**Kick-off: wheeled telescope scanning cart**

Our research group tapes video of the Moon and wants to work its telescope from indoors. We need a cart that carries the telescope out of the store, then points and scans it by motor. We build one a year, for ourselves. It is a middle-priced instrument: sound work, no luxury.

**Telescope (fixed)**
- 45 kg, 500 mm across, reaching 1.4 m ahead of its pivot axis and 0.45 m behind.
- Two round 160 mm trunnions. One has a drive pin for a 10 mm slot, which points down when the tube is level.
- Two people lift it in level each night. Pivot axis at most 1.25 m high.
- Its balance shifts by 18 mm when a camera comes off.

**Motion**
- Azimuth without end, altitude from horizon to zenith.
- 2.5 and 3 degrees/s, down to 0.004 for tracking.
- 15 N m on each axis; peaks of 20 in azimuth and 25 in altitude.
- A bump or a push by hand must do no harm.

**Moving and storing**
- One person pulls it over grass and paving, with up to 400 N.
- Door 1.4 m wide, bay 3.7 m long, at most 130 kg without the telescope.

**Rough use**
- 100 kg standing on the frame's edge; 250 N leaning on the telescope's support; 200 N against any loading aid; 200 N tug on the camera leads.
- Dew all night. No open gear teeth.

**Connections**
- Existing umbilical: three 75 ohm BNC lines, six-way modular pendant, two-pole GX16 stop line, 13.8 V 5 A on a 5.5 x 2.1 mm plug.
- One hour's work after a supply failure.
- Whoever focuses must see the picture at the cart.
- Emergency stops indoors and on the cart, the latter outside the telescope's sweep.

**Making**
Our workshop machines, welds, does sheet metal, joinery and painting. Local firms offer casting, moulding, gears, printing, plating and electronics.

---

**What the numbers ask**

With a camera off, the telescope pulls 45 × 9.81 × 0.018 = 7.9 N m about its altitude axis, so 15 N m leaves room for friction. Its front corner sweeps √(1400² + 250²) = 1,422 mm. The hard cases are a person on the frame's edge, a push high on the yoke, and dew on the drives.

**1. Three wheels under a long frame**

Four wheels would rock on grass; three always stand. Two 356 mm pneumatic wheels sit 905 mm behind the azimuth axis, and a steered one 740 mm ahead. A person on the rail abreast of the azimuth axis stands 206 mm outside the line between front and rear tyres: 100 kg × 0.206 = 20.6 kg m. The empty cart answers with about 121 × 0.28 = 34 kg m. At the rails' front ends the foot is 375 mm outside, and 37.5 kg m would tip the empty cart. So each front end has a prop, a 30 mm tube on a 120 mm square foot that reaches under the rail. It slides in a block welded to the rail, and is let down and pinned when the cart is parked. The bolt alone would let it turn by 2 degrees each way, and drop it when drawn. So an M6 set screw in the block bears on the tube, set just tight enough that the prop stays put but still slides by hand. Its holes are 15 mm apart, so the cart may lean by 15 mm in 405, or 2 degrees, before the prop carries. The block's 39 mm from the rail's axis put 38 N m into the front cross tube, or 20 MPa. A person's 981 N press on the ground with 0.07 N/mm²; how far the foot sinks into wet grass has to be tested. With the props up, as for pulling, the empty cart still tips there.

The rails run back to x = 1480 to put the stop button 1,531 mm from the azimuth axis, outside the sweep.

**2. Rails for a careless foot**

A 38 × 4 tube has a section modulus of 3.29 cm³. If one rail took the whole person between front wheel and axle, it would see 396 N m, or 120 MPa. Turret and telescope add about 60. The cross tubes share some of this, so I expect about 150 MPa. S235 would leave little margin at the upper bound of 180 MPa, so the rails are S355 and most of the frame is S235. Behind the axle, a person on the rail's end puts in 981 × 0.575 = 564 N m, or 171 MPa.

**3. An open yoke, loaded from above**

Closed bearings would have to be dismantled nightly. Instead, two notched uprights of 3.4 mm steel stand 520 mm apart, with the axis at 1,120 mm. One trunnion lies on two 60 mm rollers. The other drops into a half-round aluminium saddle that turns with it. Acetal pads 9 mm thick leave the tube 1 mm a side, and their 30 degree ramps centre it.

The saddle rides on two bearings. Two more in a groove hold it down against the tooth force, and the groove's ends meet screws at horizon and zenith.

**4. Altitude drive that gives way**

A pinion straight on a 50:1 worm gearbox gives 389:1, or 17 arcseconds per full motor step. A 30:15 belt doubles that to 778:1 and puts the motor farther down the upright. The wheel is a sector of 37 module 1.5 teeth: 90 degrees needs 35.

The large pulley is clamped between acetal linings: 0.2 × 2 × 590 N × 15.9 mm × 140/18 = 29 N m at the axis. That is above the 25 N m peak, and only 1.9 N m at the 3 N m gearbox. A printed guard closes off the teeth.

**5. A turntable on its rim**

A push of 250 N at 985 mm height makes 170 N m at the turntable. A single central bearing 12 mm wide is a poor match for that. Six 608 bearings on a 660 mm circle carry the upper plate instead. With the telescope in, some 780 N of weight resists with 780 × 0.286 = 223 N m. Empty, it does not suffice, so a nut on the central spindle holds the turret down.

**6. Azimuth by friction at the rim**

A central worm wheel of 100 mm radius turns 0.1 mm of slack into 3.4 arcminutes; at the 381 mm rim it is 0.9. A ring gear that size is dear for one cart. So a 25 mm polyurethane wheel runs on grit tape round the fixed lower plate: 762/25 × 50 = 1,524:1.

The spring gives 300 N at 55 mm from the arm's pivot, hence 150 N on the tread at 110 mm. The pivot lies on the tangent at the contact, so the grip is alike both ways. The tread skids at 0.6 × 150 × 0.381 = 34 N m. Its bronze roller slips inside a small clutch at 24 N m, so a push by hand wears no flat on the tread as long as its friction on the grit exceeds 0.42.

**7. Leads that never wind up**

Endless azimuth rules out a cable loop. Six 3 mm leads rise through the spindle's 17 mm bore to a bought slip ring. Camera sockets sit on the upright, beside a steel loop that takes the tug of leads tied to it.

**8. Supply and stops**

All loads and the charging of a flat battery take 46 W, or 3.3 A from the 5 A adaptor. A 12 V 7 Ah battery takes over when that fails. The drivers' relay hangs on a loop through the cart's stop button and, over the stop socket, the one indoors, so a broken core or a pulled umbilical also cuts the motors. The indoor button isn't in the model yet; it must latch too, and is to be bought ready in its own box and wired to the far end of the umbilical's stop line. A 12 V monitor on the deck serves focusing; its picture comes back from indoors over the third BNC line.

**9. Helping hands: rest and drawbar**

A PVC post carries two free rollers for loading. At its lowest setting they clear the level tube by about 41 mm; two more settings raise them by 50 mm each, into the tube's sweep, and serve for loading only. From plain rollers 45 kg could roll off sideways onto a helper, so each has a ring 30 mm high cemented on as a side stop. The level tube swings over the rings with about 11 mm to spare. A tube lying in the middle rests on the edges of the inner bushes. It rolls 18 mm before it meets a ring, and then takes 441 × 124 / 217 = 252 N, pushed sideways at its axis, to climb over. At the highest setting, a 200 N push bends the post's foot to 200 × 588 / 28,300 = 4.2 MPa.

The drawbar's pivot is clamped by a disc spring on nylon washers: 2 × 2,850 N × 0.2 × 13 mm = 15 N m holds it level. It is let down for observing, out of the sweep.

**Making**

One cart a year pays for no moulds or dies.
- Frame and fork: sawn and coped tube, turned pieces and laser-cut plate, welded and painted. Closed tubes have 3 mm vent holes. The props are stainless tube and plate, welded, in bored steel blocks.
- Yoke: laser-cut, folded and welded 10-gauge steel.
- Deck and turntable: routed plywood, each turntable plate in one set-up so that rim and centre agree.
- Shafts, studs and bushes: turned stainless, steel or bronze, with seats and shoulders in one chucking where possible.
- Saddle and gear sector: aluminium from laser-cut blanks, milled or hobbed, then hard anodised.
- Boxes, guard and hoods: PA12 powder prints, which allow bosses and snaps without tools.
- Rest: PVC pipe and turned fittings, mostly cemented, with an aluminium cross pipe.
- Bought: wheels, bearings, geared steppers, belt, pulleys, slip ring, battery, monitor, sockets, stop buttons.

**Assembly and service**

1. Weld and paint frame, fork, drawbar and yoke; fit bushes, props and wheels.
2. Screw down deck, panel and socket plate.
3. Fit spindle and rollers to the lower plate; bolt it down on six feet.
4. Join yoke, upper plate and bearing housing; lower them over the spindle and tighten the nut.
5. Fit slip ring and azimuth drive; jack up the spring, plug in the motor's cable, then fit the hood.
6. Fit rollers, saddle, pads and altitude drive; set clutch and belt, plug in the motor's cable, then close guard and cover.
7. Fit boxes, post and monitor; lay the cables, wire up the indoor stop button and try the stop loop.

A hole in the upper plate reaches each foot screw in turn. The turret lifts off with its harness.

**Check against the brief**

- Telescope: met. Axis at 1,120 mm; the tail clears the controller box by about 50 mm.
- Range: met by slip ring and stops. Speeds: the motors need 635 and 389 rpm; to be tested, as is smooth tracking at 0.004 degrees/s.
- 15 N m: met in altitude, where the clutch slips at 29. Azimuth needs a friction of 0.26 at the tread, not yet shown in dew. Altitude peak of 25: the clutch slips at 29 if its friction is 0.2; to be set and tested. Azimuth peak of 20: needs friction of 0.35 at the tread; at 0.3 only 17 N m pass, and the jack would have to press the spring to 350 N. To be tested in heavy dew.
- Bump or push: both clutches slip, but in heavy dew the azimuth tread may skid first; to be tested. At the ends of the altitude travel the M6 stop screws take the push; their strength has to be worked out.
- Width 1,226 mm, length 3,318 mm with the drawbar level: met.
- Mass: about 121 kg by a tally of the pieces, under 130; to be weighed.
- 100 kg on a rail: about 180 MPa at worst in the S355 rails, which they stand; the front cross tube and its welds are to be proof-loaded. At the rails' front ends: met on firm ground with the props down, as the person then stands over a prop's foot; on wet grass to be tested. Missed there with the props up, when the empty cart tips. It needs ballast at the rear, or your word that nobody steps there before the props are down; I have yet to ask.
- 250 N lean: met in strength, with 250 × 657 / 3,100 = 53 MPa at the upright's foot, and the empty cart stands, 25 kg m against 34. One trunnion seat may move about 2.6 mm, more than the tube's 1 mm of play; to be tested, and the upright stiffened if the tube binds.
- 400 N pull: enough on the level up to a rolling resistance of 400 / (166 × 9.81) = 0.25; to be tried on wet grass. 1.5 MPa in the drawbar; neck and fork welds to be proof-loaded. Pulled across at the steering lock, the bar sees 198 MPa and the M8 stop screw 12 kN: that stop has to be worked out, and probably enlarged.
- 200 N on the post: met in the pipe, at 4.2 MPa of the 50 or so that PVC stands; cemented joints and flange to be proof-loaded. 200 N on the lead loop: met, with 80 MPa pulled straight out and about 140 MPa at the thread's root pulled sideways; stainless 304 yields at about 200.
- Dew and guarded teeth: drives covered, bearings sealed; a wet night is the test.
- Umbilical: met, with a socket for each of its six lines. Stop on the cart: met, at 1,531 mm against a sweep of 1,422. Picture at the cart: met as long as it is sent back from indoors. Indoor stop: open until its button is added to the design and wired to the umbilical's far end; until then the open loop keeps the motors dead.
- One hour on battery: 7 Ah / 2.5 A = 2.8 h nominal; to be tested cold.
- Price: not costed.

Still to be added: there is no parking brake, and the model lacks the chocks that must hold the cart.

Trade-offs I accept: there is no suspension. There are no encoders, so a slipped clutch loses the position count. The props are let down and raised by hand.

The side stops on the loading rollers must stay under 41 mm, so that the level tube swings over them. Whether stops that low hold a tube that is already rolling has to be tried, and someone must still steady the tube on the rollers. I don't accept that hazard: if the stops fail the trial, the rest needs a strap.

design.py (build123d, millimetres) builds the pieces and their assembly, and ends with product, the parts list, where each made piece names the folder of its shop programs. Its other words: bodies: what moves as one, the first standing still; joins: how the copies of a body hold; joints: a tree, each at 0 in the pose drawn; stops: copies that meet at the end of a range; couples: gears, screws, belts and cables; rolls: how it runs on the floor; springs: their two ends; cables: drawn only; order: each copy with the way it comes from, and how far; show: about six seconds of the product at work; along: threaded on before the wire is fixed; in_place: wound, tied or threaded where it sits; carries: the load of its use; yearly: how many are made in a year; spec: the ratings, loads, sizes and flows of such a product; drives: what moves each axis; tools: tool points with their payload. Part 1 of 4:

FILE: design.py
"""Scanning Telescope Unit: a three-wheeled trolley with a motorised altitude-azimuth yoke for a 406 mm reflector."""

from math import acos, asin, cos, degrees, pi, radians, sin, tan

from build123d import *


SIDES = (-1, 1)
LEAD_IN, SMALL_LEAD_IN = 0.5, 0.3
PLAY, SLIDE, RUN = 0.3, 0.02, 0.08  # on the diameter: in laser-cut holes and spacers, under a bearing's inner ring, in a plain bush
CLEAR = {3: 3.4, 4: 4.5, 5: 5.5, 6: 6.6, 8: 9, 12: 12.5}
SINK = 2.24  # ISO 10642 head, in screw diameters
WASHERS = {5: (5.3, 10, 1), 6: (6.4, 12, 1.6), 8: (8.4, 16, 1.6), 12: (13, 24, 2.5)}  # ISO 7089
WIDE_WASHERS = {6: (6.4, 18, 1.6), 8: (8.4, 24, 2), 12: (13, 37, 3)}  # ISO 7093
WASHER_T = {d: size[2] for d, size in WASHERS.items()}
BEARINGS = {688: (8, 16, 5), 608: (8, 22, 7), 6004: (20, 42, 12), 6005: (25, 47, 12)}
WOOD_PILOT, SMALL_PILOT, VENT_D = 3, 2.4, 3
SEAT_GRIP, SMALL_SEAT_GRIP, JOURNAL_GRIP = 0.02, 0.01, 0.008  # N7 and M6 seats of the outer rings, m5 journals
RELIEF_W, RELIEF_D = 3, {12: 9.4, 25: 22.7}  # DIN 76 thread reliefs

# Frame
TUBE_D = 38
TUBE_WALL, HEAVY_WALL, COPE_LAND = 2, 3, 9
RAIL_WALL = 4  # S355: 150 MPa with the telescope on and 100 kg standing on one rail
CRUSH_SLEEVE_D, CRUSH_SLEEVE_HOLE = 14, 14.2
RAIL_Y, RAIL_Z, RAIL_FRONT, RAIL_REAR = 467, 218, -530, 1480
RAIL_L, CROSS_L = RAIL_REAR - RAIL_FRONT, 2 * (RAIL_Y - COPE_LAND)
CROSS_X = (-508, 722, 1105, 1458)
VENT_Y = 400
RAIL_INLET_X, RAIL_OUTLET_X, GROMMET_D, GROMMET_BORE, GROMMET_L = 110, 1448, 12, 7, 8  # leads run in the far rail; in the near one these holes are vent and drain

# Wheels and rear axle
TYRE_D, TYRE_W, RIM_D, RIM_FLANGE_D, RIM_W = 356, 102, 152, 178, 70
HUB_D, HUB_L, TREAD_BLOCKS, TREAD_GAP = 50, 76, 32, 9
JOURNAL_D, WHEEL_SEAT_D, WHEEL_BEARING_W = BEARINGS[6004]
AXLE_X, AXLE_Z, WHEEL_Y = 905, TYRE_D / 2, 555
AXLE_D, AXLE_END = 32, 500
STUB_PLUG, STUB_COLLAR, STUB_THREAD, HUB_FLOAT = 40, 8, 20, 0.1
STUB_SHOULDER = WHEEL_Y - HUB_L / 2 - AXLE_END
SPACER_D, HUB_SPACER_L = 26, HUB_L - 2 * WHEEL_BEARING_W
HANGER_L, HANGER_T, HANGER_FOOT, HANGER_EAR = 110, 6, 26, 8

# Props beside the rails' front ends, drawn up as for pulling; parked, they are let down to the ground and pinned
PROP_BLOCK, PROP_BLOCK_Z, PROP_BORE, PROP_D, PROP_L, PROP_PIN_Z, PROP_KNOB_H = 40, 165, 30.5, 30, 232, 180, 15
PROP_BLOCK_L = RAIL_Z + TUBE_D / 2 - PROP_BLOCK_Z
PROP_FOOT, PROP_FOOT_T, PROP_UP, PROP_STEP = 120, 5, 150, 15
PROPS = [(CROSS_X[0], s * (RAIL_Y + (TUBE_D + PROP_BLOCK) / 2)) for s in SIDES]
PROP_HOLES = [PROP_PIN_Z - PROP_FOOT_T - z for z in (PROP_UP, *range(-3 * PROP_STEP, 4 * PROP_STEP, PROP_STEP))]  # one to travel, seven for uneven ground

# Neck, fork and drawbar
NECK_W, NECK_WALL, NECK_Z, NECK_SADDLE, NECK_TAIL = 50, 3, 470, 6, -478
NECK_FOOT, NECK_HOLE = 32, TUBE_D + 0.2  # the front cross tube runs through the post, and is welded all round to both its sides
NECK_L = NECK_FOOT + NECK_Z - RAIL_Z - NECK_SADDLE
TIES = ((-240, -RAIL_Y, RAIL_Z, 0), (CROSS_X[1], 210, RAIL_Z, 90), (CROSS_X[1], -315, RAIL_Z, 90), (-640, 0, NECK_Z, 0))
STEER_X, STEER_RANGE, TRAIL = -828, 75, 88
NECK_ARM_L, NECK_LAND = NECK_TAIL - STEER_X, COPE_LAND + 2
HEAD_D, HEAD_BORE, HEAD_L = 40, 25, 114
BUSH_FLANGE_D, BUSH_FLANGE_T, BUSH_L = 36, 4, 20
STEM_D, STEM_HEAD_D, STEM_HEAD_T, STEM_THREAD, STEM_PILOT = 20, 30, 6, 18, 24
CROWN_Z, CROWN_T, FORK_GAP = 366, 10, 116
CROWN_TOP = CROWN_Z + CROWN_T
HEAD_Z = CROWN_TOP + BUSH_FLANGE_T
STEM_L = HEAD_L + 2 * BUSH_FLANGE_T + 0.8
LEG_W, LEG_T, LEG_RAKE = 44, 6, 60
STOP_PIN_R, STOP_PIN_D, STOP_R, STOP_T = 32, 13, 40, 8
BAR_D, BAR_L, BAR_AHEAD, GRIP_L = 32, 900, 90, 160  # at 30 degrees the grip is 800 mm high and 780 mm ahead of the tyre
BAR_X, BAR_Z = STEER_X - BAR_AHEAD, CROWN_Z - BAR_D / 2
BAR_PARK, BAR_DROP = 108, degrees(asin((BAR_Z - BAR_D / 2) / BAR_L))  # stored, it leans on the crown past centre; for observing it is let down, at most until its grip lies on the ground
BAR_SLEEVE_D, BAR_SLEEVE_L, BAR_LAND, SLEEVE_BORE = 36, FORK_GAP - 2 * WIDE_WASHERS[12][2], COPE_LAND + 2, 12.2
BAR_SPRING, BAR_SPRING_H = (25, 12.2, 1.5), 1.65  # DIN 2093 A 25, free 2.05: 2.85 kN on two wide nylon washers hold 15 N m, and the level bar asks 10.7
FORK_SPACER_L, FRONT_AXLE_L = (FORK_GAP - HUB_L) / 2, FORK_GAP - 0.4  # the bolt clamps the bearings, not the axle

# Deck
DECK_T, DECK_W, DECK_FRONT, DECK_REAR = 12, 890, -492, 704
PANEL_W, PANEL_FRONT, PANEL_REAR = 800, -480, 700
DECK_Z = RAIL_Z + TUBE_D / 2
DECK_TOP = DECK_Z + 2 * DECK_T
DECK_SCREW_Y, DECK_CABLE_D = 372, 30

# Turret
TURRET_D, PLATE_T, WOOD_PLAY = 762, 18, 1
FOOT_D, FOOT_H, FOOT_R = 50, 19, 280
TRIPOD = (60, 180, 300)
ROLLER_ANGLES = range(30, 360, 60)  # a roller and a foot at each, so that an upright never stands far from one
LOWER_Z = DECK_TOP + FOOT_H
LOWER_TOP = LOWER_Z + PLATE_T
TYRE_T, TYRE_H, BAND_T, BAND_H, BOND = 2, 22, 1.5, 20, 0.2  # each strip is trimmed to the girth of its plate before the seam is welded
TAPE_T, TAPE_H, TAPE_Z = 0.8, 19, 2  # grit, on which the friction wheel grips in dew
DRIVE_TYRE_D = TURRET_D - 2 * TAPE_T
ROLLER_BORE, ROLLER_D, ROLLER_W = BEARINGS[608]
ROLLER_R, ROLLER_PIN_L, ROLLER_SPACER_L, ROLLER_SPACER_D = 330, 40, 3.2, 12
ROLLER_Z = LOWER_TOP - ROLLER_BORE / 2
POCKET_L, POCKET_W, POCKET_CORNER, PIN_SEAT_W = 28, 13.8, 3.2, ROLLER_BORE - 0.06
KEEPER_L, KEEPER_W, KEEPER_T, KEEPER_SCREW = 64, 44, 2, 23
TRACK_W, TRACK_T = 28, 1.5
UPPER_Z = ROLLER_Z + ROLLER_D / 2 + TRACK_T
TURRET_TOP = UPPER_Z + PLATE_T
PIVOT_D, PIVOT_SEAT_D, PIVOT_W = BEARINGS[6005]
SPINDLE_D, SPINDLE_BORE, SPINDLE_FLANGE_D, SPINDLE_FLANGE_T, SPINDLE_SCREW_R, SPINDLE_THREAD = 30, 17, 78, 6, 29, 12
TAKE_UP = 1.5  # under the pivot bearing, so that the nut sets the turret down on its rollers
HOUSING_D, HOUSING_L, HOUSING_FLANGE_D, HOUSING_FLANGE_T, HOUSING_LIP_D, HOUSING_SCREW_R = 56, 18, 90, 5, 42, 38
TEE_NUT_D, TEE_NUT_L, KEY_HOLE_D, KEY_HOLE_ANGLE = 10, 11, 10, 149  # through the key hole, under the hood, each foot screw is reached in turn

# Yoke; an upright's x runs across it, its y up from the altitude axis, its z outward from the web
GAUGE = 3.4  # 10-gauge steel
BASE_W, BASE_L = 242, 680
BASE_TOP = TURRET_TOP + GAUGE
PIVOT_Z = BASE_TOP + HOUSING_FLANGE_T - PIVOT_W
YOKE_GAP, UPRIGHT_W, UPRIGHT_DEPTH, HORN = 520, 230, 40, 10
ALT_Z, ALT_SWING = 1120, 45
ALT_POSE = 18
ZENITH, HORIZON = (s * ALT_SWING - ALT_POSE for s in (-1, 1))
UPRIGHT_L = ALT_Z - BASE_TOP
NOTCH_R, NOTCH_FLARE, HORN_R, FLANGE_CORNER = 83, 19, 3, 8
WEB_Y = YOKE_GAP / 2 + GAUGE
YOKE_BOLTS = [(sx * 100, sy * y) for y in (230, 286) for sy in SIDES for sx in SIDES]  # close to the flanges of the uprights
RIB_R, RIB_DROP, RIB_ANGLE, RIB_W = 320, 135, 19.5, 35
BEAM_H, BEAM_L = 60, YOKE_GAP + 2 * UPRIGHT_DEPTH  # two beams make a channel of the base, and tie the flanges of the uprights together
BEAM_WAYS, WAY_W, WAY_H, WAY_CORNER = (60, 130, 205), 24, 14, 6  # for cables and rain

# Slip ring and its cap, on the azimuth axis
SPINDLE_TOP = PIVOT_Z + PIVOT_W + SPINDLE_THREAD
RING_D, RING_L, RING_FLANGE_D, RING_FLANGE_T, RING_SCREW_R, ROTOR_D, ROTOR_OUT, ROTOR_IN = 25, 44, 45, 2.5, 17.5, 10, 9, 24
HOSE_D, HOSE_BORE, HOSE_L = 17.5, 9.5, 24  # holds the rotor to the spindle
RING_Z = SPINDLE_TOP + HOSE_L / 2 + 1.5
CAP_TOP_D, CAP_H, CAP_WALL, CAP_WAIST, CAP_EDGE = 80, 64, 2.5, 12, 8
CAP_PLAY, CAP_EAR_D, CAP_SCREW_R = 0.4, 16, 54

# Altitude bearings: the near trunnion lies on two large rollers, the far one in a saddle that is held between four small ones
TRUNNION_D, CARRIER_ANGLE = 160, 30
CARRIER_D, CARRIER_W, CARRIER_LIP_D = 60, 12, 19
SEAT_R, SADDLE_R, SADDLE_TRACK_R, SADDLE_ANGLE, SADDLE_T, SADDLE_V = TRUNNION_D / 2 + 0.2, 106, 103, 110, 14, 2.2  # its low end holds the trunnion in against the drive pin's push
JAW_H, JAW_LEAD, JAW_FLARE, TIP_R = 50, 15, 4, 2.5  # the side that is high at the horizon then stands plumb, so that a level tube is lowered straight in
GUIDE_R, GUIDE_W, GUIDE_DEPTH, GUIDE_MIDDLE, END_STOP_D, END_STOP_ANGLE = 90.4, 16.4, 5.8, -9, 10, 18
GUIDE_ANGLE = END_STOP_ANGLE + ALT_SWING - degrees((GUIDE_W - END_STOP_D) / 2 / GUIDE_R)  # its ends meet the stop screws at horizon and zenith
HOLD_BORE, HOLD_D, HOLD_W = BEARINGS[688]
HOLD_ANGLE, HOLD_FOOT_D, HOLD_V, HOLD_HOLE = 9, 10.5, 2.6, 6  # in the play of its hole each hold-down roller is set against the groove's outer wall
RIM_GROOVE_W = ROLLER_W + 0.4
POST_SHOULDER, POST_BORE = SADDLE_V + (SADDLE_T - ROLLER_W) / 2, 5.1
SADDLE_ROLLER_ANGLES, WHEEL_SCREW_ANGLES = (-35, 25), (-58, -32, 10, 48)
TUBE_W, TUBE_PLAY = 500, 1  # the telescope between the side pads
SIDE_PAD_T, SIDE_PAD_R, SIDE_PAD_TOP, SIDE_PAD_RELIEF_W, SIDE_PAD_RELIEF = (YOKE_GAP - TUBE_W) / 2 - TUBE_PLAY, 104, -3, 11, 5
SIDE_PAD_BORE_R, SIDE_PAD_RELIEF_ANGLE = TRUNNION_D / 2 + 0.5, END_STOP_ANGLE - GUIDE_MIDDLE  # it leads the trunnion into its seat and keeps it there
RAMP_DEPTH, RAMP_ANGLE = 8, 30  # on the top of each pad, which centres the tube as it comes down
SIDE_PAD_SCREW_R, SIDE_PAD_SCREW_ANGLES = 94, (-72, -40, 40, 72)

# Altitude drive, behind the far upright
MODULE, WHEEL_TEETH, PINION_TEETH, SECTOR_TEETH, BACKLASH = 1.5, 140, 18, 37, 0.06  # only the teeth that mesh are cut, so none leaves the guard
WHEEL_T, WHEEL_RIM_R = 8, 103
DOG_W, DOG_R, DOG_CORNER, DOG_MOUTH, DOG_LEAD = 10, 94, 4, 20, 6  # the slot for the trunnion's drive pin stands upright at the horizon
WHEEL_V = SADDLE_V + SADDLE_T
PINION_Y = -MODULE * (WHEEL_TEETH + PINION_TEETH) / 2
PINION_V, PINION_FACE, PINION_L, PINION_HUB_D, PINION_BORE = WHEEL_V + 0.5, 9, 45, 22, 14
PINION_FLAT, PINION_THREAD = 10, 12  # M22 x 1.5
CLUTCH_D, CLUTCH_T, LINING_D, LINING_T, CLUTCH_NUT_D, CLUTCH_NUT_H = 46, 2, 40, 1, 36, 7
CLUTCH_SPRING, CLUTCH_SPRING_H, CLUTCH_SPRINGS = (45, 22.4, 1.25), 2.65, 3  # DIN 2093 C 45, free 2.85: 590 N at a friction of 0.2 slip at 29 N m on the axis
CLUTCH_V = PINION_V + PINION_FACE
STUD_D, PINION_SEAT_D, PINION_BEARING_W = BEARINGS[688]
STUD_SHANK_D, STUD_HEAD_D, STUD_HEAD_T, STUD_RECESS_D, CLIP_D, CLIP_T = 10, 13, 2, 14, 7, 0.9
BRACKET_W, BRACKET_T, BRACKET_NOSE, BRACKET_L = 25, 15, 11, 136
BRACKET_SCREWS = (-159, -231)  # the play in their holes sets the backlash
BELT_PITCH, BELT_W, BELT_BACK, BELT_CENTRES = 5, 9, 1.7, 343.5  # HTD 800-5M-9
BIG_TEETH, SMALL_TEETH, PULLEY_W, PULLEY_HUB = 30, 15, 14, 7
PULLEY_V = CLUTCH_V + CLUTCH_T + LINING_T
BELT_V, CLUTCH_SPRING_V = PULLEY_V + PULLEY_W / 2, PULLEY_V + PULLEY_W + LINING_T + CLUTCH_T
SET_SCREW_V = PULLEY_V + PULLEY_W + PULLEY_HUB / 2
MOTOR_Y = PINION_Y - BELT_CENTRES
IDLER_AT, IDLER_SLOT = (-26, -302), 6
IDLER_SCREWS = ((-38, -288), (-38, -316))
IDLER_BLOCK, IDLER_BLOCK_X = (30, 45, BELT_V - POST_SHOULDER - ROLLER_W / 2), -32
PILLARS = (-509, -600)
PILLAR_D, PILLAR_L, PILLAR_THREAD = 20, 54, 16
MOTOR_PLATE_W, MOTOR_PLATE_T, MOTOR_PLATE_TAIL, MOTOR_SLOT = 52, 4, 14, 6  # the slots tension the belt
COVER_W, COVER_H, COVER_T, COVER_FLANGE, COVER_TOP, COVER_BOTTOM = 104, 108, 1.5, 18, -89, -625
COVER_STEP, COVER_CUT = -120, 26.5  # its head reaches over the wheel and into the guard
COVER_SCREWS = [(s * (COVER_W / 2 + 11), y) for y in (-150, -600) for s in SIDES]
GUARD_W, GUARD_WALL, GUARD_PLAY = UPRIGHT_W - 2 * GAUGE - 0.8, 2.5, 0.5  # it shuts in the teeth and the nips of the saddle's rollers
GUARD_GAP, GUARD_HOLLOW, GUARD_TRENCH, GUARD_TRENCH_R = 3.6, 23.5, 26, 108  # no gap takes a finger; the one under its walls drains it
GUARD_WINDOW_W, GUARD_ROLLER_D, GUARD_BOSS_D, GUARD_WELL_D = 76, ROLLER_D + 4, 11, 7
GUARD_HOLLOW_TOP, GUARD_LIP_X, GUARD_LIP_W, GUARD_LIP_H = -33, WHEEL_RIM_R + 2, 4, 5
GUARD_SCREWS = [(s * 99, y) for y in (-66, -106) for s in SIDES]
FITTING_V, CAMERA_SOCKETS, LOOP_Y = 22, (-430, -484), -495
CAMERA_SUPPLY_Y = -570
LOOP_D, LOOP_SPAN, LOOP_REACH, LOOP_TAIL, LOOP_BEND = 8, 80, 44, 13, 18

# Geared stepper, the same on both axes
WORM_RATIO, WORM_OFFSET, GEARBOX_W, GEARBOX_H, MOTOR_END = 50, 18, 42, 44, 75
GEARBOX_PITCH, GEARBOX_PILOT, SHAFT_D, SHAFT_L, SHAFT_FLAT = 31, 22, 8, 26, 3.5
GEARBOX_SCREWS = [(sx * GEARBOX_PITCH / 2, sy * GEARBOX_PITCH / 2) for sx in SIDES for sy in SIDES]

# Azimuth drive; its x runs outward from the friction wheel, its y along the rim
DRIVE_ANGLE, TREAD_D, TREAD_H, SLIP_ROLLER_D, LIP_D, LIP_T = 129, 25, 16, 19, 22, 2
DRIVE_R, TREAD_Z = (TURRET_D + TREAD_D) / 2, TAPE_Z + (TAPE_H - TREAD_H) / 2
DRIVE_WHEEL_D, DRIVE_WHEEL_L, DRIVE_SET_Z, DRIVE_BORE_L = 20, 48, 38, 20.5
SLIP_SHANK_D, SLIP_FLAT, SLIP_PLATE_T, SLIP_NUT_H, SLIP_THREAD = 10, 4.2, 1.5, 5, 7  # M10 x 1
SLIP_SPRING, SLIP_SPRING_H, SLIP_SPRINGS = (20, 10.2, 0.5), 0.85, 2  # DIN 2093 C 20, free 1.15: at 210 N the roller slips at 24 N m on the axis, before its tread skids
SLIP_HEAD_Z, SLIP_PLATE_Z = TREAD_Z + TREAD_H + LIP_T + LINING_T, TREAD_Z - LINING_T - SLIP_PLATE_T
ARM_T, ARM_LIFT, ARM_TAB_X, ARM_TAB_W, ARM_TAB_H = 4, 6, -80, 28, 32
ARM_PIVOT = (-TREAD_D / 2, 110)  # on the tangent at the tread, so that it presses alike both ways round
ARM_CORNERS, ARM_NECK = ((-36, 128, 15), (-26, -48, 12), (22, -48, 12), (22, 48, 20), (5, 126, 20)), (-30, -66)
BOSS_D, BOSS_SPIGOT_D, BOSS_BORE, BOSS_L, ARM_PIVOT_FOOT_D, ARM_PIVOT_BORE = 24, 20, 14, 30, 26, 8.1
ARM_PIVOT_FOOT = ARM_LIFT - ARM_T
ARM_PIVOT_L = ARM_PIVOT_FOOT + BOSS_L + 0.2
STAY_PILLARS, STAY_T, STAY_INSIDE, STAY_LIP_D = [(10, s * 36) for s in SIDES], 6, -12, 13.5  # it carries the wheel's lower end in a 688 bearing
STAY_DROP = 6.5
STAY_PILLAR_L = TURRET_TOP + ARM_LIFT - LOWER_Z + STAY_DROP
SPRING_Y, SPRING_Z, SPRING_D, SPRING_WIRE, SPRING_L, SPRING_FREE, SPRING_COILS = 165, 26, 18, 3, 35, 45, 7
JACK_L = 27  # from the spring to its seat; the jack bolt takes all of the preload off
SPRING_SEAT_X, SPRING_SEAT_W, SPRING_SEAT_H = ARM_TAB_X - SPRING_L - JACK_L - ARM_T, 44, 38
SPRING_SEAT_CORNERS, SPRING_SEAT_NECK = ((-58, 92, 12), (4, 92, 16), (4, 126, 16)), (-110, -130)  # its foot runs out over the rim to the arm's pivot
SPRING_SEAT_SCREWS = [(-52, 102), (-62, 132), *[(SPRING_SEAT_X + 18, SPRING_Y + s * 14) for s in SIDES]]
HOOD_R, HOOD_H, HOOD_WALL, HOOD_SKIRT = 424, 59, 2.5, 58
HOOD_CORNERS = ((-52, -54), (-165, 115), (-165, 195))
HOOD_EAR_D, HOOD_NOTCH_W, HOOD_GAP = 22, 9, 4
HOOD_SCREWS, HOOD_CABLE = ((-96, -5), (-174, 165), (-100, 204)), (130, 22)

# Controller box
BOX_AT, BOX_FOOT, BOX_MOUTH, BOX_H, BOX_WALL, BOX_CORNER = (183, 45), (104, 298), (118, 316), 238, 2.5, 10
LID_SKIRT, LID_PLAY, LID_FLARE, SNAP_Z, SNAP_L = 44, 0.5, 2, 210, 40
SNAP_RIB, SNAP_HOLD, VENTS_Y, VENTS_Z = 2.2, 1.2, (-110, -64, 64, 110), 205
LEDGE_Z, LEDGE_L, LEDGE_Y, LEDGE_OUT = 166, 105, 78, 6
GUSSET_H, GUSSET_T, GUSSET_PITCH = 46, 3, 44
BOX_SCREWS = [(s * x, y) for x, y in ((42, -120), (25, 85)) for s in SIDES]
BATTERY, BATTERY_Y, CLAMP_SCREW_X, CLAMP_W, CLAMP_T = (65, 151, 94), -64, 42, 20, 3
PAD_L, PAD_T, PAD_GAP = 60, 6, 4  # foam, squeezed by a third
CLAMP_Z = BOX_WALL + BATTERY[2] + PAD_GAP
TRAY_H, TRAY_WALL, CLAMP_POST_D, CLAMP_PILOT, WEB_T, BOARD_POST_D = 8, 2, 11, 3.4, 3, 7
BOARD_W, BOARD_L, BOARD_T, BOARD_Y, BOARD_Z = 86, 116, 1.6, 80, 14
BOARD_HOLES = [(sx * 38, sy * 53) for sx in SIDES for sy in SIDES]
GLANDS = [*[(y, 85) for y in (35, 62, 89, 116)], *[(y, 112) for y in (128, 48, 76)]]
FUSE_AT = (22, 110)
PLUGS = {"battery": (4, -50), "monitor": (-23, -51), "control": (37.5, -1), "pendant": (-30, -36), "charge": (-30, -14), "azimuth": (-30, 9), "altitude": (-30, 33),
         "camera": (-24, 50)}

# Switch box, on the far rear corner of the frame, outside the sweep of the telescope
SWITCH_AT, SWITCH_PLATE_W, SWITCH_PLATE_L, SWITCH_PLATE_T, SWITCH_CORNER = (CROSS_X[3], 440), 52, 130, 3, 5
SWITCH_BOX_L, SWITCH_BOX_H, STOP_BUTTON_Y, PILOT_LAMP_Y, MAIN_SWITCH_Y = 106, 56, 27, -10, -34
SWITCH_SCREWS = [(sx * 18, sy * 59) for sx in SIDES for sy in SIDES]
STRIP_Y, STRIP_W, STRIP_H, STRIP_POLES, STRIP_PITCH = -18, 16, 9.5, 6, 8
STRIP_SCREWS = [(0, STRIP_Y + s * 2 * STRIP_PITCH) for s in SIDES]
SWITCH_INLET = (RAIL_OUTLET_X - SWITCH_AT[0], RAIL_Y - SWITCH_AT[1])

# Tube rest
POST_X, PIPE_D, PIPE_WALL, MAST_D, MAST_WALL = 620, 88.9, 5.5, 76.2, 5
FLANGE_D, FLANGE_T, FLANGE_HUB_D, FLANGE_H, FLANGE_FLOOR, FLANGE_BOLT = 140, 10, 104, 36, 8, 43
SOCKET_TOP, COLLAR_Z, COLLAR_D, COLLAR_H, COLLAR_TAPER = 224, 179, 106, 55, 26
MAST_Z, MAST_TOP, PIN_Z, PIN_STEP, PIN_ANGLE = 80, 480, 207, 50, 25
MAST_HOLES = [PIN_Z - MAST_Z - k * PIN_STEP for k in range(3)]
TEE_D, TEE_H, TEE_SPIGOT, REST_Z = 80, 80, 25, 524
CROSS_PIPE_D, CROSS_PIPE_WALL, CROSS_PIPE_L = 48.3, 3.7, 660
REST_BUSH_D, REST_BUSH_L, REST_BUSH_SPIGOT, SLEEVE_L, END_COLLAR_D, END_COLLAR_L = 86, 30, 20, 190, 84, 38
SLEEVE_Y = TEE_D / 2 + 1 + REST_BUSH_L
SIDE_STOP_H, SIDE_STOP_L, SIDE_STOP_Y = 30, 15, 140  # the level tube swings over them, 41 mm above the rollers
CEMENT, REST_PLAY = 0.2, 0.4

# Site monitor; its y runs back from the front
MONITOR_AT, MONITOR_W, MONITOR_H, MONITOR_FOOT, MONITOR_WALL = (538, -352), 258, 272, 4, 3
MONITOR_FACE, MONITOR_WAIST, MONITOR_BACK, MONITOR_DEPTH, CONTROLS_H = 10, 85, 205, 265, 76
SCREEN_W, SCREEN_H, SCREEN_Z = 212, 156, 170
MONITOR_SCREWS = [(s * 45, y) for y in (40, 170) for s in SIDES]
MONITOR_CABLE = (500, -50)

# Umbilical sockets, under the far side of the deck
SOCKETS_AT, SOCKETS_W, SOCKETS_DROP, SOCKETS_FLANGE, SOCKETS_T, SOCKETS_CORNER, SOCKET_Z = (-50, 420), 230, 85, 46, 2, 8, -62
VIDEO_X, PENDANT_X, SUPPLY_X, BNC_D, PENDANT_D = (-90, -60, 50), -20, 18, 9.5, 20  # BNC 3/8-32 and 6P6C coupler M20
STOP_X, STOP_SOCKET_D = 88, 16  # GX16, for the stop button at the operator's end of the umbilical
SOCKET_HOLES = [(x, BNC_D + PLAY) for x in VIDEO_X] + [(PENDANT_X, PENDANT_D + PLAY), (SUPPLY_X, 8 + PLAY), (STOP_X, STOP_SOCKET_D + PLAY)]
SOCKETS_SCREWS = [(x, -35) for x in (-105, 0, 105)]

# Cables and their clips; a clip's place is x, y and the heading of its tab
MOTOR_CABLE, SMALL_CABLE, WIRE, THIN_WIRE = 5, 3, 2.5, 1.5
CLIP_W, CLIP_WALL, CLIP_SCREW, DECK_CLIP_Y = 10, 1.1, 10, 260
CAMERA_CLIPS = ((-165, 160, 180), (-143, 185, 180), (138, 255, 0))
MOTOR_CLIPS, MONITOR_CLIPS, CONTROL_CLIP = ((-175, 50, 270), (-145, 255, 180)), ((330, 312, 90), (330, -20, 270)), (RAIL_INLET_X, 330, 0)

UP, DOWN, RIGHT, LEFT, FAR, NEAR = (0, 0, 1), (0, 0, -1), (1, 0, 0), (-1, 0, 0), (0, 1, 0), (0, -1, 0)
BASE = (Align.CENTER, Align.CENTER, Align.MIN)
CUT = Mode.SUBTRACT


def polar(radius, angle):
    return radius * cos(radians(angle)), radius * sin(radians(angle))


def below(radius, angle):
    """A point on an upright, so many degrees from straight under the altitude axis."""
    return polar(radius, angle - 90)


def seat(point, way=UP, x=None):
    """The place of a part whose own z axis points this way."""
    return Plane(origin=point, z_dir=way, x_dir=x).location


def on_turret(point):
    """A point of the azimuth drive, in the turret's x and y."""
    return tuple(Vector(DRIVE_R + point[0], point[1]).rotate(Axis.Z, DRIVE_ANGLE))[:2]


FEET = [polar(FOOT_R, a) for a in ROLLER_ANGLES]
BEARER_FEET, DECK_FEET = ([p for p in FEET if (abs(p[0]) > 1) == on_bearer] for on_bearer in (True, False))
BEARER_X = (-FEET[0][0], FEET[0][0], POST_X)
DECK_SCREWS = [(x, s * DECK_SCREW_Y) for x in BEARER_X for s in SIDES]
POST_BOLTS = [(POST_X + sx * FLANGE_BOLT, sy * FLANGE_BOLT) for sx in SIDES for sy in SIDES]
MONITOR_BOLTS = [(MONITOR_AT[0] + x, MONITOR_AT[1] + y) for x, y in MONITOR_SCREWS]
SOCKETS_PILOTS = [(SOCKETS_AT[0] + x, SOCKETS_AT[1] + y) for x, y in SOCKETS_SCREWS]
SPINDLE_SCREWS = [polar(SPINDLE_SCREW_R, a) for a in TRIPOD]
HOUSING_SCREWS = [polar(HOUSING_SCREW_R, a) for a in TRIPOD]
RING_SCREWS, CAP_SCREWS = ([polar(r, a) for a in TRIPOD] for r in (RING_SCREW_R, CAP_SCREW_R))
KEY_HOLE = polar(FOOT_R, KEY_HOLE_ANGLE)
KEEPER_SCREWS = [tuple(Vector(ROLLER_R, s * KEEPER_SCREW).rotate(Axis.Z, a))[:2] for a in ROLLER_ANGLES for s in SIDES]
TURRET_PILOTS = [(BOX_AT[0] + x, BOX_AT[1] + y) for x, y in BOX_SCREWS] + [on_turret(p) for p in (*SPRING_SEAT_SCREWS, *HOOD_SCREWS)]
SADDLE_ROLLERS = [below(SADDLE_TRACK_R + ROLLER_D / 2, a) for a in SADDLE_ROLLER_ANGLES]
CARRIERS = [below((TRUNNION_D + CARRIER_D) / 2, s * CARRIER_ANGLE) for s in SIDES]
HOLD_DOWNS = [below(GUIDE_R + (GUIDE_W - HOLD_D) / 2, GUIDE_MIDDLE + s * HOLD_ANGLE) for s in SIDES]
END_STOPS = [below(GUIDE_R, GUIDE_MIDDLE + s * END_STOP_ANGLE) for s in SIDES]
SIDE_PAD_SCREWS = [below(SIDE_PAD_SCREW_R, a) for a in SIDE_PAD_SCREW_ANGLES]
WHEEL_SCREWS = [below(GUIDE_R, a) for a in WHEEL_SCREW_ANGLES]
LOOP_HOLES = [LOOP_Y + s * LOOP_SPAN / 2 for s in SIDES]
SOCKET_CLIPS = [(SOCKETS_AT[0] + x, DECK_CLIP_Y, 0) for x in (*VIDEO_X[:2], PENDANT_X, SUPPLY_X)]
DECK_CLIPS = [Pos(x, y, DECK_Z) * Rot(0, 0, a) * Rot(180, 0, 0) for x, y, a in (*SOCKET_CLIPS, *MONITOR_CLIPS, CONTROL_CLIP)]
TURRET_CLIPS = [Pos(x, y, TURRET_TOP) * Rot(0, 0, a) for x, y, a in (*CAMERA_CLIPS, *MOTOR_CLIPS)]
CLIPS = list(zip(DECK_CLIPS + TURRET_CLIPS, [SMALL_CABLE] * (len(DECK_CLIPS) + len(CAMERA_CLIPS)) + [MOTOR_CABLE] * len(MOTOR_CLIPS)))
DECK_PILOTS, CLIP_PILOTS = ([tuple((p * Pos(CLIP_SCREW, 0)).position)[:2] for p in clips] for clips in (DECK_CLIPS, TURRET_CLIPS))
FLANGE_HOLES = [(y, BNC_D + PLAY) for y in CAMERA_SOCKETS] + [(y, CLEAR[LOOP_D]) for y in LOOP_HOLES] + [(CAMERA_SUPPLY_Y, 8 + PLAY)]


# Sketches and features that several pieces share


def section(*corners):
    """Half the section of a round piece: (diameter, z) or (diameter, z, chamfer) at each corner."""
    with BuildSketch(Plane.XZ) as half:
        Polygon(*[(c[0] / 2, c[1]) for c in corners], align=None)
        for c in corners:
            if len(c) > 2:
                chamfer(half.vertices().sort_by_distance((c[0] / 2, c[1], 0))[0], c[2])
    return half.sketch


def outline(*corners, on=Plane.XY):
    """A closed outline: (x, y) or (x, y, radius) at each corner."""
    with BuildSketch(on) as shape:
        Polygon(*[c[:2] for c in corners], align=None)
        for c in corners:
            if len(c) > 2:
                fillet(shape.vertices().sort_by_distance((c[0], c[1], 0))[0], c[2])
    return shape.sketch


def ring(outer, inner, on=Plane.XY):
    with BuildSketch(on) as shape:
        Circle(outer / 2)
        Circle(inner / 2, mode=CUT)
    return shape.sketch


def sector(inner, outer, angle, z=0):
    """Part of a ring, hanging under its centre, so many degrees to each side."""
    with BuildSketch(Plane.XY.offset(z)) as shape:
        with BuildLine():
            a = CenterArc((0, 0), outer, -90 - angle, 2 * angle)
            b = CenterArc((0, 0), inner, -90 - angle, 2 * angle)
            Line(a @ 0, b @ 0)
            Line(a @ 1, b @ 1)
        make_face()
    return shape.sketch


def arc_slot(radius, width, angle, z=0, middle=0):
    with BuildSketch(Plane.XY.offset(z)) as shape:
        SlotArc(Edge.make_three_point_arc(*[below(radius, middle + a) for a in (-angle, 0, angle)]), width)
    return shape.sketch


def rounded(width, height, radius, on=Plane.XY, at=(0, 0)):
    with BuildSketch(on) as shape:
        with Locations(at):
            RectangleRounded(width, height, radius)
    return shape.sketch


def hexagon(flats, z=0):
    with BuildSketch(Plane.XY.offset(z)) as shape:
        RegularPolygon(flats / 2, 6, major_radius=False)
    return shape.sketch


def teeth(count, drawn=None, inner=None):
    """Involute teeth of 20 degrees: a whole wheel, or a sector of so many teeth that hangs under its centre."""
    pitch, step = MODULE * count / 2, 360 / count
    base, root, tip = pitch * cos(radians(20)), pitch - 1.25 * MODULE, pitch + MODULE
    involute = lambda r: tan(acos(base / r)) - acos(base / r)
    half = lambda r: degrees((pi * MODULE / 2 - BACKLASH) / 2 / pitch + involute(pitch) - involute(max(r, base)))
    foot, end = max(root, base), (drawn or count) * step / 2
    with BuildLine() as tooth:
        CenterArc((0, 0), tip, -half(tip), 2 * half(tip))
        for s in SIDES:
            ThreePointArc(*[polar(r, s * half(r)) for r in (foot, pitch, tip)])
            CenterArc((0, 0), root, s * half(root), s * (step / 2 - half(root)))
            if foot > root:
                Line(polar(root, s * half(root)), polar(foot, s * half(foot)))
    with BuildSketch() as shape:
        with BuildLine():
            add([edge.rotate(Axis.Z, (k + 0.5) * step - end - 90 if drawn else k * step) for k in range(drawn or count) for edge in tooth.edges()])
            if drawn:
                CenterArc((0, 0), inner, -90 - end, 2 * end)
                for s in SIDES:
                    Line(below(inner, s * end), below(root, s * end))
        make_face()
    return shape.sketch


def holes(points, d, z=0):
    """Through holes along z."""
    with Locations(*[(x, y, z) for x, y in points]):
        Hole(d / 2)


def countersinks(points, screw, z, way=UP):
    with Locations(*[seat((x, y, z), way) for x, y in points]):
        CounterSinkHole(CLEAR[screw] / 2, SINK * screw / 2, counter_sink_angle=90)


def rod(point, way, d, length, mode=Mode.ADD):
    """A round boss, or a hole, that runs this way from a point."""
    with Locations(seat(point, way)):
        Cylinder(d / 2, length, align=BASE, mode=mode)


def relief(thread_d, z):
    extrude(ring(thread_d + 1, RELIEF_D[thread_d], Plane.XY.offset(z)), RELIEF_W, dir=UP, mode=CUT)


def block(low, high, mode=Mode.ADD):
    with Locations(low):
        Box(*(b - a for a, b in zip(low, high)), align=Align.MIN, mode=mode)


def sleeve(outer, bore, length, edge=LEAD_IN):
    with BuildPart() as piece:
        revolve(section((bore, 0, edge), (outer, 0, edge), (outer, length, edge), (bore, length, edge)), Axis.Z)
    return piece.part


def pipe(d, wall, length):
    with BuildPart() as piece:
        extrude(ring(d, d - 2 * wall), length)
    return piece.part


def hoop(outer, thickness, height):
    """A strip rolled to a ring, with a welded seam."""
    with BuildPart() as piece:
        extrude(ring(outer, outer - 2 * thickness), height)
    return piece.part


# Frame


def make_side_rail():
    with BuildPart() as rail:
        extrude(ring(TUBE_D, TUBE_D - 2 * RAIL_WALL), RAIL_L)
        rod((0, 0, RAIL_INLET_X - RAIL_FRONT), RIGHT, GROMMET_D, TUBE_D, CUT)  # on the neutral axis
        rod((0, 0, RAIL_OUTLET_X - RAIL_FRONT), NEAR, GROMMET_D, TUBE_D, CUT)
    return rail.part


def coped_tube():
    with BuildPart() as tube:
        extrude(ring(TUBE_D, TUBE_D - 2 * TUBE_WALL, Plane.XZ), CROSS_L / 2, both=True)
        for s in SIDES:
            rod((-TUBE_D, s * RAIL_Y, 0), RIGHT, TUBE_D, 2 * TUBE_D, CUT)
    return tube.part


def make_cross_tube():
    with BuildPart() as tube:
        add(coped_tube())
        rod((0, VENT_Y, 0), DOWN, VENT_D, TUBE_D, CUT)
    return tube.part


def bearer_bolts(x):
    return [y for at, y in DECK_SCREWS + BEARER_FEET if abs(at - x) < 1]


def deck_bearer(x):
    with BuildPart() as tube:
        add(coped_tube())
        holes([(0, y) for y in bearer_bolts(x)], CRUSH_SLEEVE_HOLE)
        rod((0, VENT_Y, 0), DOWN, VENT_D, TUBE_D, CUT)
    return tube.part


def make_middle_bearer():
    return deck_bearer(BEARER_X[1])


def make_rear_bearer():
    return deck_bearer(BEARER_X[2])


def make_crush_sleeve():
    return sleeve(CRUSH_SLEEVE_D, CLEAR[8], TUBE_D)


def make_axle_tube():
    with BuildPart() as tube:
        extrude(ring(AXLE_D, AXLE_D - 2 * TUBE_WALL, Plane.XZ), AXLE_END, both=True)
        rod((0, VENT_Y, 0), DOWN, VENT_D, AXLE_D, CUT)
    return tube.part


def make_axle_hanger():
    top = RAIL_Z - TUBE_D / 2 - AXLE_Z
    with BuildPart() as plate:
        extrude(outline((-HANGER_L / 2, top), (-HANGER_L / 2, top - HANGER_EAR, 3), (-HANGER_FOOT / 2, -HANGER_FOOT, 15), (HANGER_FOOT / 2, -HANGER_FOOT, 15),
                        (HANGER_L / 2, top - HANGER_EAR, 3), (HANGER_L / 2, top)), HANGER_T)
        holes([(0, 0)], AXLE_D + PLAY)
    return plate.part


def make_stub_axle():
    plug, journal, end = AXLE_D - 2 * TUBE_WALL - 0.4, JOURNAL_D - SLIDE, STUB_SHOULDER + HUB_L + HUB_FLOAT
    with BuildPart() as stub:
        revolve(section((0, -STUB_PLUG), (plug, -STUB_PLUG, 1), (plug, 0), (AXLE_D, 0), (AXLE_D, STUB_COLLAR, LEAD_IN), (SPACER_D, STUB_COLLAR),
                        (SPACER_D, STUB_SHOULDER), (journal, STUB_SHOULDER), (journal, end, 1), (12, end), (12, end + STUB_THREAD, 1.2), (0, end + STUB_THREAD)), Axis.Z)
        relief(12, end)
    return stub.part


def make_hub_spacer():
    return sleeve(SPACER_D, JOURNAL_D + PLAY, HUB_SPACER_L)


def make_prop_sleeve():
    with BuildPart() as guide:
        extrude(rounded(PROP_BLOCK, PROP_BLOCK, 2), PROP_BLOCK_L)
        holes([(0, 0)], PROP_BORE)
        rod((-PROP_BLOCK, 0, PROP_PIN_Z - PROP_BLOCK_Z), RIGHT, CLEAR[8], 2 * PROP_BLOCK, CUT)
        rod((0, 0, PROP_PIN_Z - PROP_BLOCK_Z), FAR, 6, PROP_BLOCK, CUT)  # for the set screw, on the side away from the rail
    return guide.part


def make_prop_leg():
    with BuildPart() as leg:
        extrude(ring(PROP_D, PROP_D - 2 * TUBE_WALL), PROP_L)
        for z in PROP_HOLES:
            rod((-PROP_D, 0, z), RIGHT, CLEAR[8], 2 * PROP_D, CUT)
    return leg.part


def make_prop_foot():
    with BuildPart() as foot:
        extrude(rounded(PROP_FOOT, PROP_FOOT, 10), PROP_FOOT_T)
        holes([(0, 0)], 10)  # drains the leg
    return foot.part


def make_neck_post():
    with BuildPart() as post:
        extrude(rounded(NECK_W, NECK_W, 2 * NECK_WALL), NECK_L)
        extrude(rounded(NECK_W - 2 * NECK_WALL, NECK_W - 2 * NECK_WALL, NECK_WALL), NECK_L, mode=CUT)
        rod((0, -NECK_W, NECK_FOOT), FAR, NECK_HOLE, 2 * NECK_W, CUT)
        rod((-NECK_W, 0, NECK_L + NECK_SADDLE), RIGHT, TUBE_D, 2 * NECK_W, CUT)
    return post.part


def make_neck_arm():
    with BuildPart() as arm:
        extrude(ring(TUBE_D, TUBE_D - 2 * HEAVY_WALL, Plane.YZ.offset(NECK_LAND)), NECK_ARM_L - NECK_LAND)
        holes([(0, 0)], HEAD_D)
    return arm.part


def make_head_tube():
    return sleeve(HEAD_D, HEAD_BORE, HEAD_L)


def make_head_bush():
    outer, bore = HEAD_BORE + 0.04, STEM_D
    with BuildPart() as bush:
        revolve(section((bore, -BUSH_FLANGE_T, LEAD_IN), (BUSH_FLANGE_D, -BUSH_FLANGE_T, LEAD_IN), (BUSH_FLANGE_D, 0), (outer, 0), (outer, BUSH_L, LEAD_IN),
                        (bore, BUSH_L, LEAD_IN)), Axis.Z)
    return bush.part


def make_steering_stop():
    lock = 180 - STEER_RANGE - degrees(asin(STOP_PIN_D / 2 / STOP_PIN_R))
    with BuildPart() as stop:
        extrude(sector(HEAD_D / 2, STOP_R, lock), STOP_T)
    return stop.part


# Fork and drawbar


def make_fork_crown():
    lean = radians(BAR_PARK)
    front, rear = (BAR_D / 2 - (CROWN_TOP - BAR_Z) * cos(lean)) / sin(lean) - BAR_AHEAD, TRAIL - LEG_RAKE
    with BuildPart() as crown:
        extrude(outline((front, -FORK_GAP / 2), (rear, -FORK_GAP / 2), (rear, FORK_GAP / 2), (front, FORK_GAP / 2)), CROWN_T)
        holes([(0, 0)], STEM_D + PLAY)
        holes([(-STOP_PIN_R, 0)], 8)
    return crown.part


def make_fork_leg():
    knee, ear = (-LEG_RAKE, CROWN_TOP - LEG_W / 2 - AXLE_Z), -TRAIL - BAR_AHEAD
    with BuildPart() as leg:
        with BuildSketch() as side:
            SlotCenterPoint((knee[0] / 2, knee[1] / 2), knee, LEG_W)
            SlotCenterPoint(((knee[0] + ear) / 2, knee[1]), knee, LEG_W)
            fillet(side.vertices().sort_by_distance((knee[0] - LEG_W / 3, knee[1] - LEG_W / 2, 0))[0], 15)
        extrude(amount=LEG_T)
        holes([(0, 0), (ear, BAR_Z - AXLE_Z)], CLEAR[12])
    return leg.part


def make_fork_stem():
    journal, foot = STEM_D - RUN, -CROWN_T - STEM_HEAD_T
    with BuildPart() as stem:
        revolve(section((0, foot), (STEM_HEAD_D, foot, 1), (STEM_HEAD_D, -CROWN_T), (journal, -CROWN_T), (journal, STEM_L, 1), (0, STEM_L)), Axis.Z)
        rod((0, 0, STEM_L), DOWN, 6.8, STEM_PILOT, CUT)
        rod((0, 0, STEM_L), DOWN, 8, STEM_THREAD, CUT)
    return stem.part


def make_front_axle():
    return sleeve(JOURNAL_D - SLIDE, SLEEVE_BORE, FRONT_AXLE_L)


def make_fork_spacer():
    return sleeve(SPACER_D, JOURNAL_D + PLAY, FORK_SPACER_L)


def make_drawbar():
    with BuildPart() as bar:
        extrude(ring(BAR_D, BAR_D - 2 * HEAVY_WALL, Plane.YZ.offset(COPE_LAND - BAR_L)), BAR_L - COPE_LAND - BAR_LAND)
        rod((-BAR_L, -BAR_D, 0), FAR, BAR_D, 2 * BAR_D, CUT)
        rod((0, -BAR_D, 0), FAR, BAR_SLEEVE_D, 2 * BAR_D, CUT)
        rod((-BAR_L / 2, 0, 0), DOWN, VENT_D, BAR_D, CUT)
    return bar.part


def make_drawbar_sleeve():
    return sleeve(BAR_SLEEVE_D, SLEEVE_BORE, BAR_SLEEVE_L)


def make_drawbar_grip():
    return pipe(BAR_D, TUBE_WALL, GRIP_L)


# Deck


def deck_board(front, rear, width):
    with BuildPart() as board:
        extrude(rounded(rear - front, width, 6, at=((front + rear) / 2, 0)), DECK_T)
        holes([(0, 0), MONITOR_CABLE], DECK_CABLE_D)
        holes(DECK_SCREWS + FEET, CLEAR[8])
        holes(POST_BOLTS, CLEAR[6])
        holes(MONITOR_BOLTS, CLEAR[5])
        holes(SOCKETS_PILOTS, WOOD_PILOT)
    return board.part


def make_deck():
    with BuildPart() as deck:
        add(deck_board(DECK_FRONT, DECK_REAR, DECK_W))
        extrude(rounded(NECK_W + 4, NECK_W + 24, 7, at=(CROSS_X[0], 0)), DECK_T, mode=CUT)
        holes(DECK_PILOTS, WOOD_PILOT)
    return deck.part


def make_deck_panel():
    with BuildPart() as panel:
        add(deck_board(PANEL_FRONT, PANEL_REAR, PANEL_W))
        countersinks(DECK_SCREWS, 8, DECK_T)
    return panel.part


def make_socket_plate():
    t = SOCKETS_T
    with BuildPart() as plate:
        extrude(outline((-SOCKETS_FLANGE, 0), (-SOCKETS_FLANGE, -t), (-t, -t, t), (-t, -SOCKETS_DROP), (0, -SOCKETS_DROP), (0, 0, 2 * t), on=Plane.YZ), SOCKETS_W / 2, both=True)
        fillet(plate.edges().filter_by(Axis.Y).group_by(Axis.Z)[0], SOCKETS_CORNER)
        holes(SOCKETS_SCREWS, CLEAR[4])
        for x, d in SOCKET_HOLES:
            rod((x, 0, SOCKET_Z), NEAR, d, t, CUT)
    return plate.part


def make_switch_plate():
    with BuildPart() as plate:
        extrude(rounded(SWITCH_PLATE_W, SWITCH_PLATE_L, SWITCH_CORNER), SWITCH_PLATE_T)
        holes([SWITCH_INLET], GROMMET_D)
        holes(SWITCH_SCREWS + STRIP_SCREWS, 3)
    return plate.part


def make_switch_box():
    t = BOX_WALL
    with BuildPart() as box:
        extrude(rounded(SWITCH_PLATE_W, SWITCH_BOX_L, SWITCH_CORNER), SWITCH_BOX_H)
        fillet(box.edges().group_by(Axis.Z)[-1], 3)
        extrude(rounded(SWITCH_PLATE_W, SWITCH_PLATE_L, SWITCH_CORNER), t)
        extrude(rounded(SWITCH_PLATE_W - 2 * t, SWITCH_BOX_L - 2 * t, SWITCH_CORNER - t), SWITCH_BOX_H - t, mode=CUT)
        for y, d in ((STOP_BUTTON_Y, 16.5), (PILOT_LAMP_Y, 8.5), (MAIN_SWITCH_Y, 6.5)):
            holes([(0, y)], d)
        holes(SWITCH_SCREWS, CLEAR[3])
    return box.part


# Turret


def make_turret_foot():
    return sleeve(FOOT_D, CLEAR[8], FOOT_H)


def make_lower_plate():
    with BuildPart() as plate:
        extrude(ring(DRIVE_TYRE_D - 2 * TYRE_T - 2 * BOND, SPINDLE_D + WOOD_PLAY), PLATE_T)
        with BuildSketch():
            with PolarLocations(ROLLER_R, len(ROLLER_ANGLES), ROLLER_ANGLES[0]):
                RectangleRounded(POCKET_W, POCKET_L, POCKET_CORNER)
        extrude(amount=PLATE_T, mode=CUT)
        with BuildSketch(Plane.XY.offset(PLATE_T)):
            with PolarLocations(ROLLER_R, len(ROLLER_ANGLES), ROLLER_ANGLES[0]):
                SlotCenterToCenter(ROLLER_PIN_L, PIN_SEAT_W)
        extrude(amount=-ROLLER_BORE, mode=CUT)
        countersinks(FEET, 8, PLATE_T)
        countersinks(SPINDLE_SCREWS, 6, PLATE_T)
        holes(KEEPER_SCREWS, WOOD_PILOT)
    return plate.part


def make_drive_tyre():
    return hoop(DRIVE_TYRE_D, TYRE_T, TYRE_H)

def make_roller_spacer():
    return sleeve(ROLLER_SPACER_D, ROLLER_BORE + 0.2, ROLLER_SPACER_L, SMALL_LEAD_IN)


def make_roller_keeper():
    with BuildPart() as keeper:
        extrude(rounded(KEEPER_W, KEEPER_L, 5), KEEPER_T)
        extrude(rounded(POCKET_W, POCKET_L, POCKET_CORNER), KEEPER_T, mode=CUT)
        holes([(0, s * KEEPER_SCREW) for s in SIDES], CLEAR[4])
    return keeper.part


def make_spindle():
    shoulder, face = PIVOT_Z - LOWER_Z - TAKE_UP, PIVOT_Z - LOWER_Z + PIVOT_W
    top = face + SPINDLE_THREAD  # thread M25 x 1.5 for a KMK 5 shaft nut
    with BuildPart() as spindle:
        revolve(section((SPINDLE_BORE, -SPINDLE_FLANGE_T, 1), (SPINDLE_FLANGE_D, -SPINDLE_FLANGE_T, LEAD_IN), (SPINDLE_FLANGE_D, 0, LEAD_IN), (SPINDLE_D, 0),
                        (SPINDLE_D, shoulder, LEAD_IN), (PIVOT_D - SLIDE, shoulder), (PIVOT_D - SLIDE, top, 1), (SPINDLE_BORE, top, 1)), Axis.Z)
        relief(PIVOT_D, face - 2)
        holes(SPINDLE_SCREWS, 6)
    return spindle.part


def make_upper_plate():
    with BuildPart() as plate:
        extrude(ring(TURRET_D - 2 * BAND_T - 2 * BOND, HOUSING_D + WOOD_PLAY), PLATE_T)
        holes(YOKE_BOLTS, TEE_NUT_D)
        holes([KEY_HOLE], KEY_HOLE_D)
        holes(HOUSING_SCREWS, CLEAR[5])
        holes(TURRET_PILOTS + CLIP_PILOTS, WOOD_PILOT)
    return plate.part


def make_edge_band():
    return hoop(TURRET_D, BAND_T, BAND_H)


def make_roller_track():
    with BuildPart() as track:
        extrude(ring(2 * ROLLER_R + TRACK_W, 2 * ROLLER_R - TRACK_W), TRACK_T)
    return track.part


def make_bearing_housing():
    floor, bore = HOUSING_FLANGE_T - PIVOT_W, PIVOT_SEAT_D - SEAT_GRIP
    with BuildPart() as housing:
        revolve(section((HOUSING_LIP_D, -HOUSING_L, LEAD_IN), (HOUSING_D, -HOUSING_L, 1), (HOUSING_D, 0), (HOUSING_FLANGE_D, 0), (HOUSING_FLANGE_D, HOUSING_FLANGE_T, LEAD_IN),
                        (bore, HOUSING_FLANGE_T, LEAD_IN), (bore, floor), (HOUSING_LIP_D, floor)), Axis.Z)
        holes(HOUSING_SCREWS, CLEAR[5])
    return housing.part


def make_hub_cap():
    t, bore = CAP_WALL, HOUSING_FLANGE_D + CAP_PLAY
    dome = lambda grow: outline((0, 0), (bore / 2 + grow, 0), (bore / 2 + grow, CAP_WAIST), (CAP_TOP_D / 2 - t + grow, CAP_H - t + grow, CAP_EDGE - t + grow), (0, CAP_H - t + grow),
                                on=Plane.XZ)
    flange = RING_Z + RING_FLANGE_T - BASE_TOP
    with BuildPart() as cap:
        revolve(dome(t), Axis.Z)
        for x, y in CAP_SCREWS:
            rod((x, y, 0), UP, CAP_EAR_D, t)
        revolve(dome(0), Axis.Z, mode=CUT)
        for x, y in RING_SCREWS:
            rod((x, y, flange), UP, BOARD_POST_D, CAP_H - t - flange)
            rod((x, y, flange), UP, SMALL_PILOT, 10, CUT)
        holes([(0, 0)], RING_D + CAP_PLAY)
        holes(CAP_SCREWS, CLEAR[3])
    return cap.part


# Yoke


def make_yoke_base():
    with BuildPart() as base:
        extrude(rounded(BASE_W, BASE_L, 12), GAUGE)
        holes([(0, 0)], HOUSING_D + PLAY)
        holes(YOKE_BOLTS, CLEAR[8])
        holes(HOUSING_SCREWS, 5)
        holes(CAP_SCREWS, 3)
    return base.part


def make_yoke_beam():
    with BuildPart() as beam:
        with BuildSketch() as side:
            Rectangle(BEAM_L, BEAM_H, align=(Align.CENTER, Align.MIN))
            fillet(side.vertices().group_by(Axis.Y)[-1], FLANGE_CORNER)
            with Locations(*[(s * y, 0) for y in BEAM_WAYS for s in SIDES]):
                RectangleRounded(WAY_W, 2 * WAY_H, WAY_CORNER, mode=CUT)
        extrude(amount=GAUGE)
    return beam.part


def notch(radius=NOTCH_R):
    """A round bottom with straight sides that lean outward."""
    side = Vector(polar(radius, -NOTCH_FLARE))
    top = side + Vector(polar(1.5 * radius, 90 - NOTCH_FLARE))
    with BuildSketch() as shape:
        Circle(radius)
        Polygon((-side.X, side.Y), (side.X, side.Y), (top.X, top.Y), (-top.X, top.Y), align=None)
    return shape.sketch


def plain_upright():
    t, half, tip = GAUGE, UPRIGHT_W / 2, UPRIGHT_DEPTH - GAUGE
    with BuildPart() as upright:
        extrude(outline((-half, tip), (-half, -t, 2 * t), (half, -t, 2 * t), (half, tip), (half - t, tip), (half - t, 0, t), (t - half, 0, t), (t - half, tip),
                        on=Plane.XZ.offset(-HORN)), UPRIGHT_L + HORN, dir=NEAR)
        extrude(notch(), 2 * t, both=True, mode=CUT)
        fillet(upright.edges().filter_by(Axis.X).group_by(Axis.Y)[-1].group_by(Axis.Z)[-1], FLANGE_CORNER)
        fillet(upright.edges().filter_by(Axis.Z).group_by(Axis.Y)[-1].sort_by(lambda e: abs(e.center().X))[:2], HORN_R)
        holes(SIDE_PAD_SCREWS, 4)
    return upright.part


def make_idle_upright():
    with BuildPart() as upright:
        add(plain_upright())
        holes(CARRIERS, POST_BORE)
    return upright.part


def make_drive_upright():
    with BuildPart() as upright:
        add(plain_upright())
        holes(SADDLE_ROLLERS, POST_BORE)
        holes(HOLD_DOWNS, HOLD_HOLE)
        holes(END_STOPS, 6)
        holes([(0, y) for y in (*BRACKET_SCREWS, *PILLARS)], CLEAR[6])
        holes(COVER_SCREWS + GUARD_SCREWS, 3)
        with BuildSketch():
            with Locations(*IDLER_SCREWS):
                SlotCenterToCenter(IDLER_SLOT, CLEAR[5])
        extrude(amount=-GAUGE, mode=CUT)
        for y, d in FLANGE_HOLES:
            rod((-UPRIGHT_W / 2, y, FITTING_V), RIGHT, d, GAUGE, CUT)
    return upright.part


def make_upright_rib():
    with BuildPart() as rib:
        extrude(sector(RIB_R, RIB_R + GAUGE, RIB_ANGLE), RIB_W)
    return rib.part


def make_lead_loop():
    half = LOOP_SPAN / 2
    with BuildPart() as loop:
        with BuildLine(Plane.XZ) as path:
            FilletPolyline((-half, -LOOP_TAIL), (-half, LOOP_REACH), (half, LOOP_REACH), (half, -LOOP_TAIL), radius=LOOP_BEND)
        with BuildSketch(Plane((-half, 0, -LOOP_TAIL))):
            Circle(LOOP_D / 2)
        sweep(path=path.line)
    return loop.part
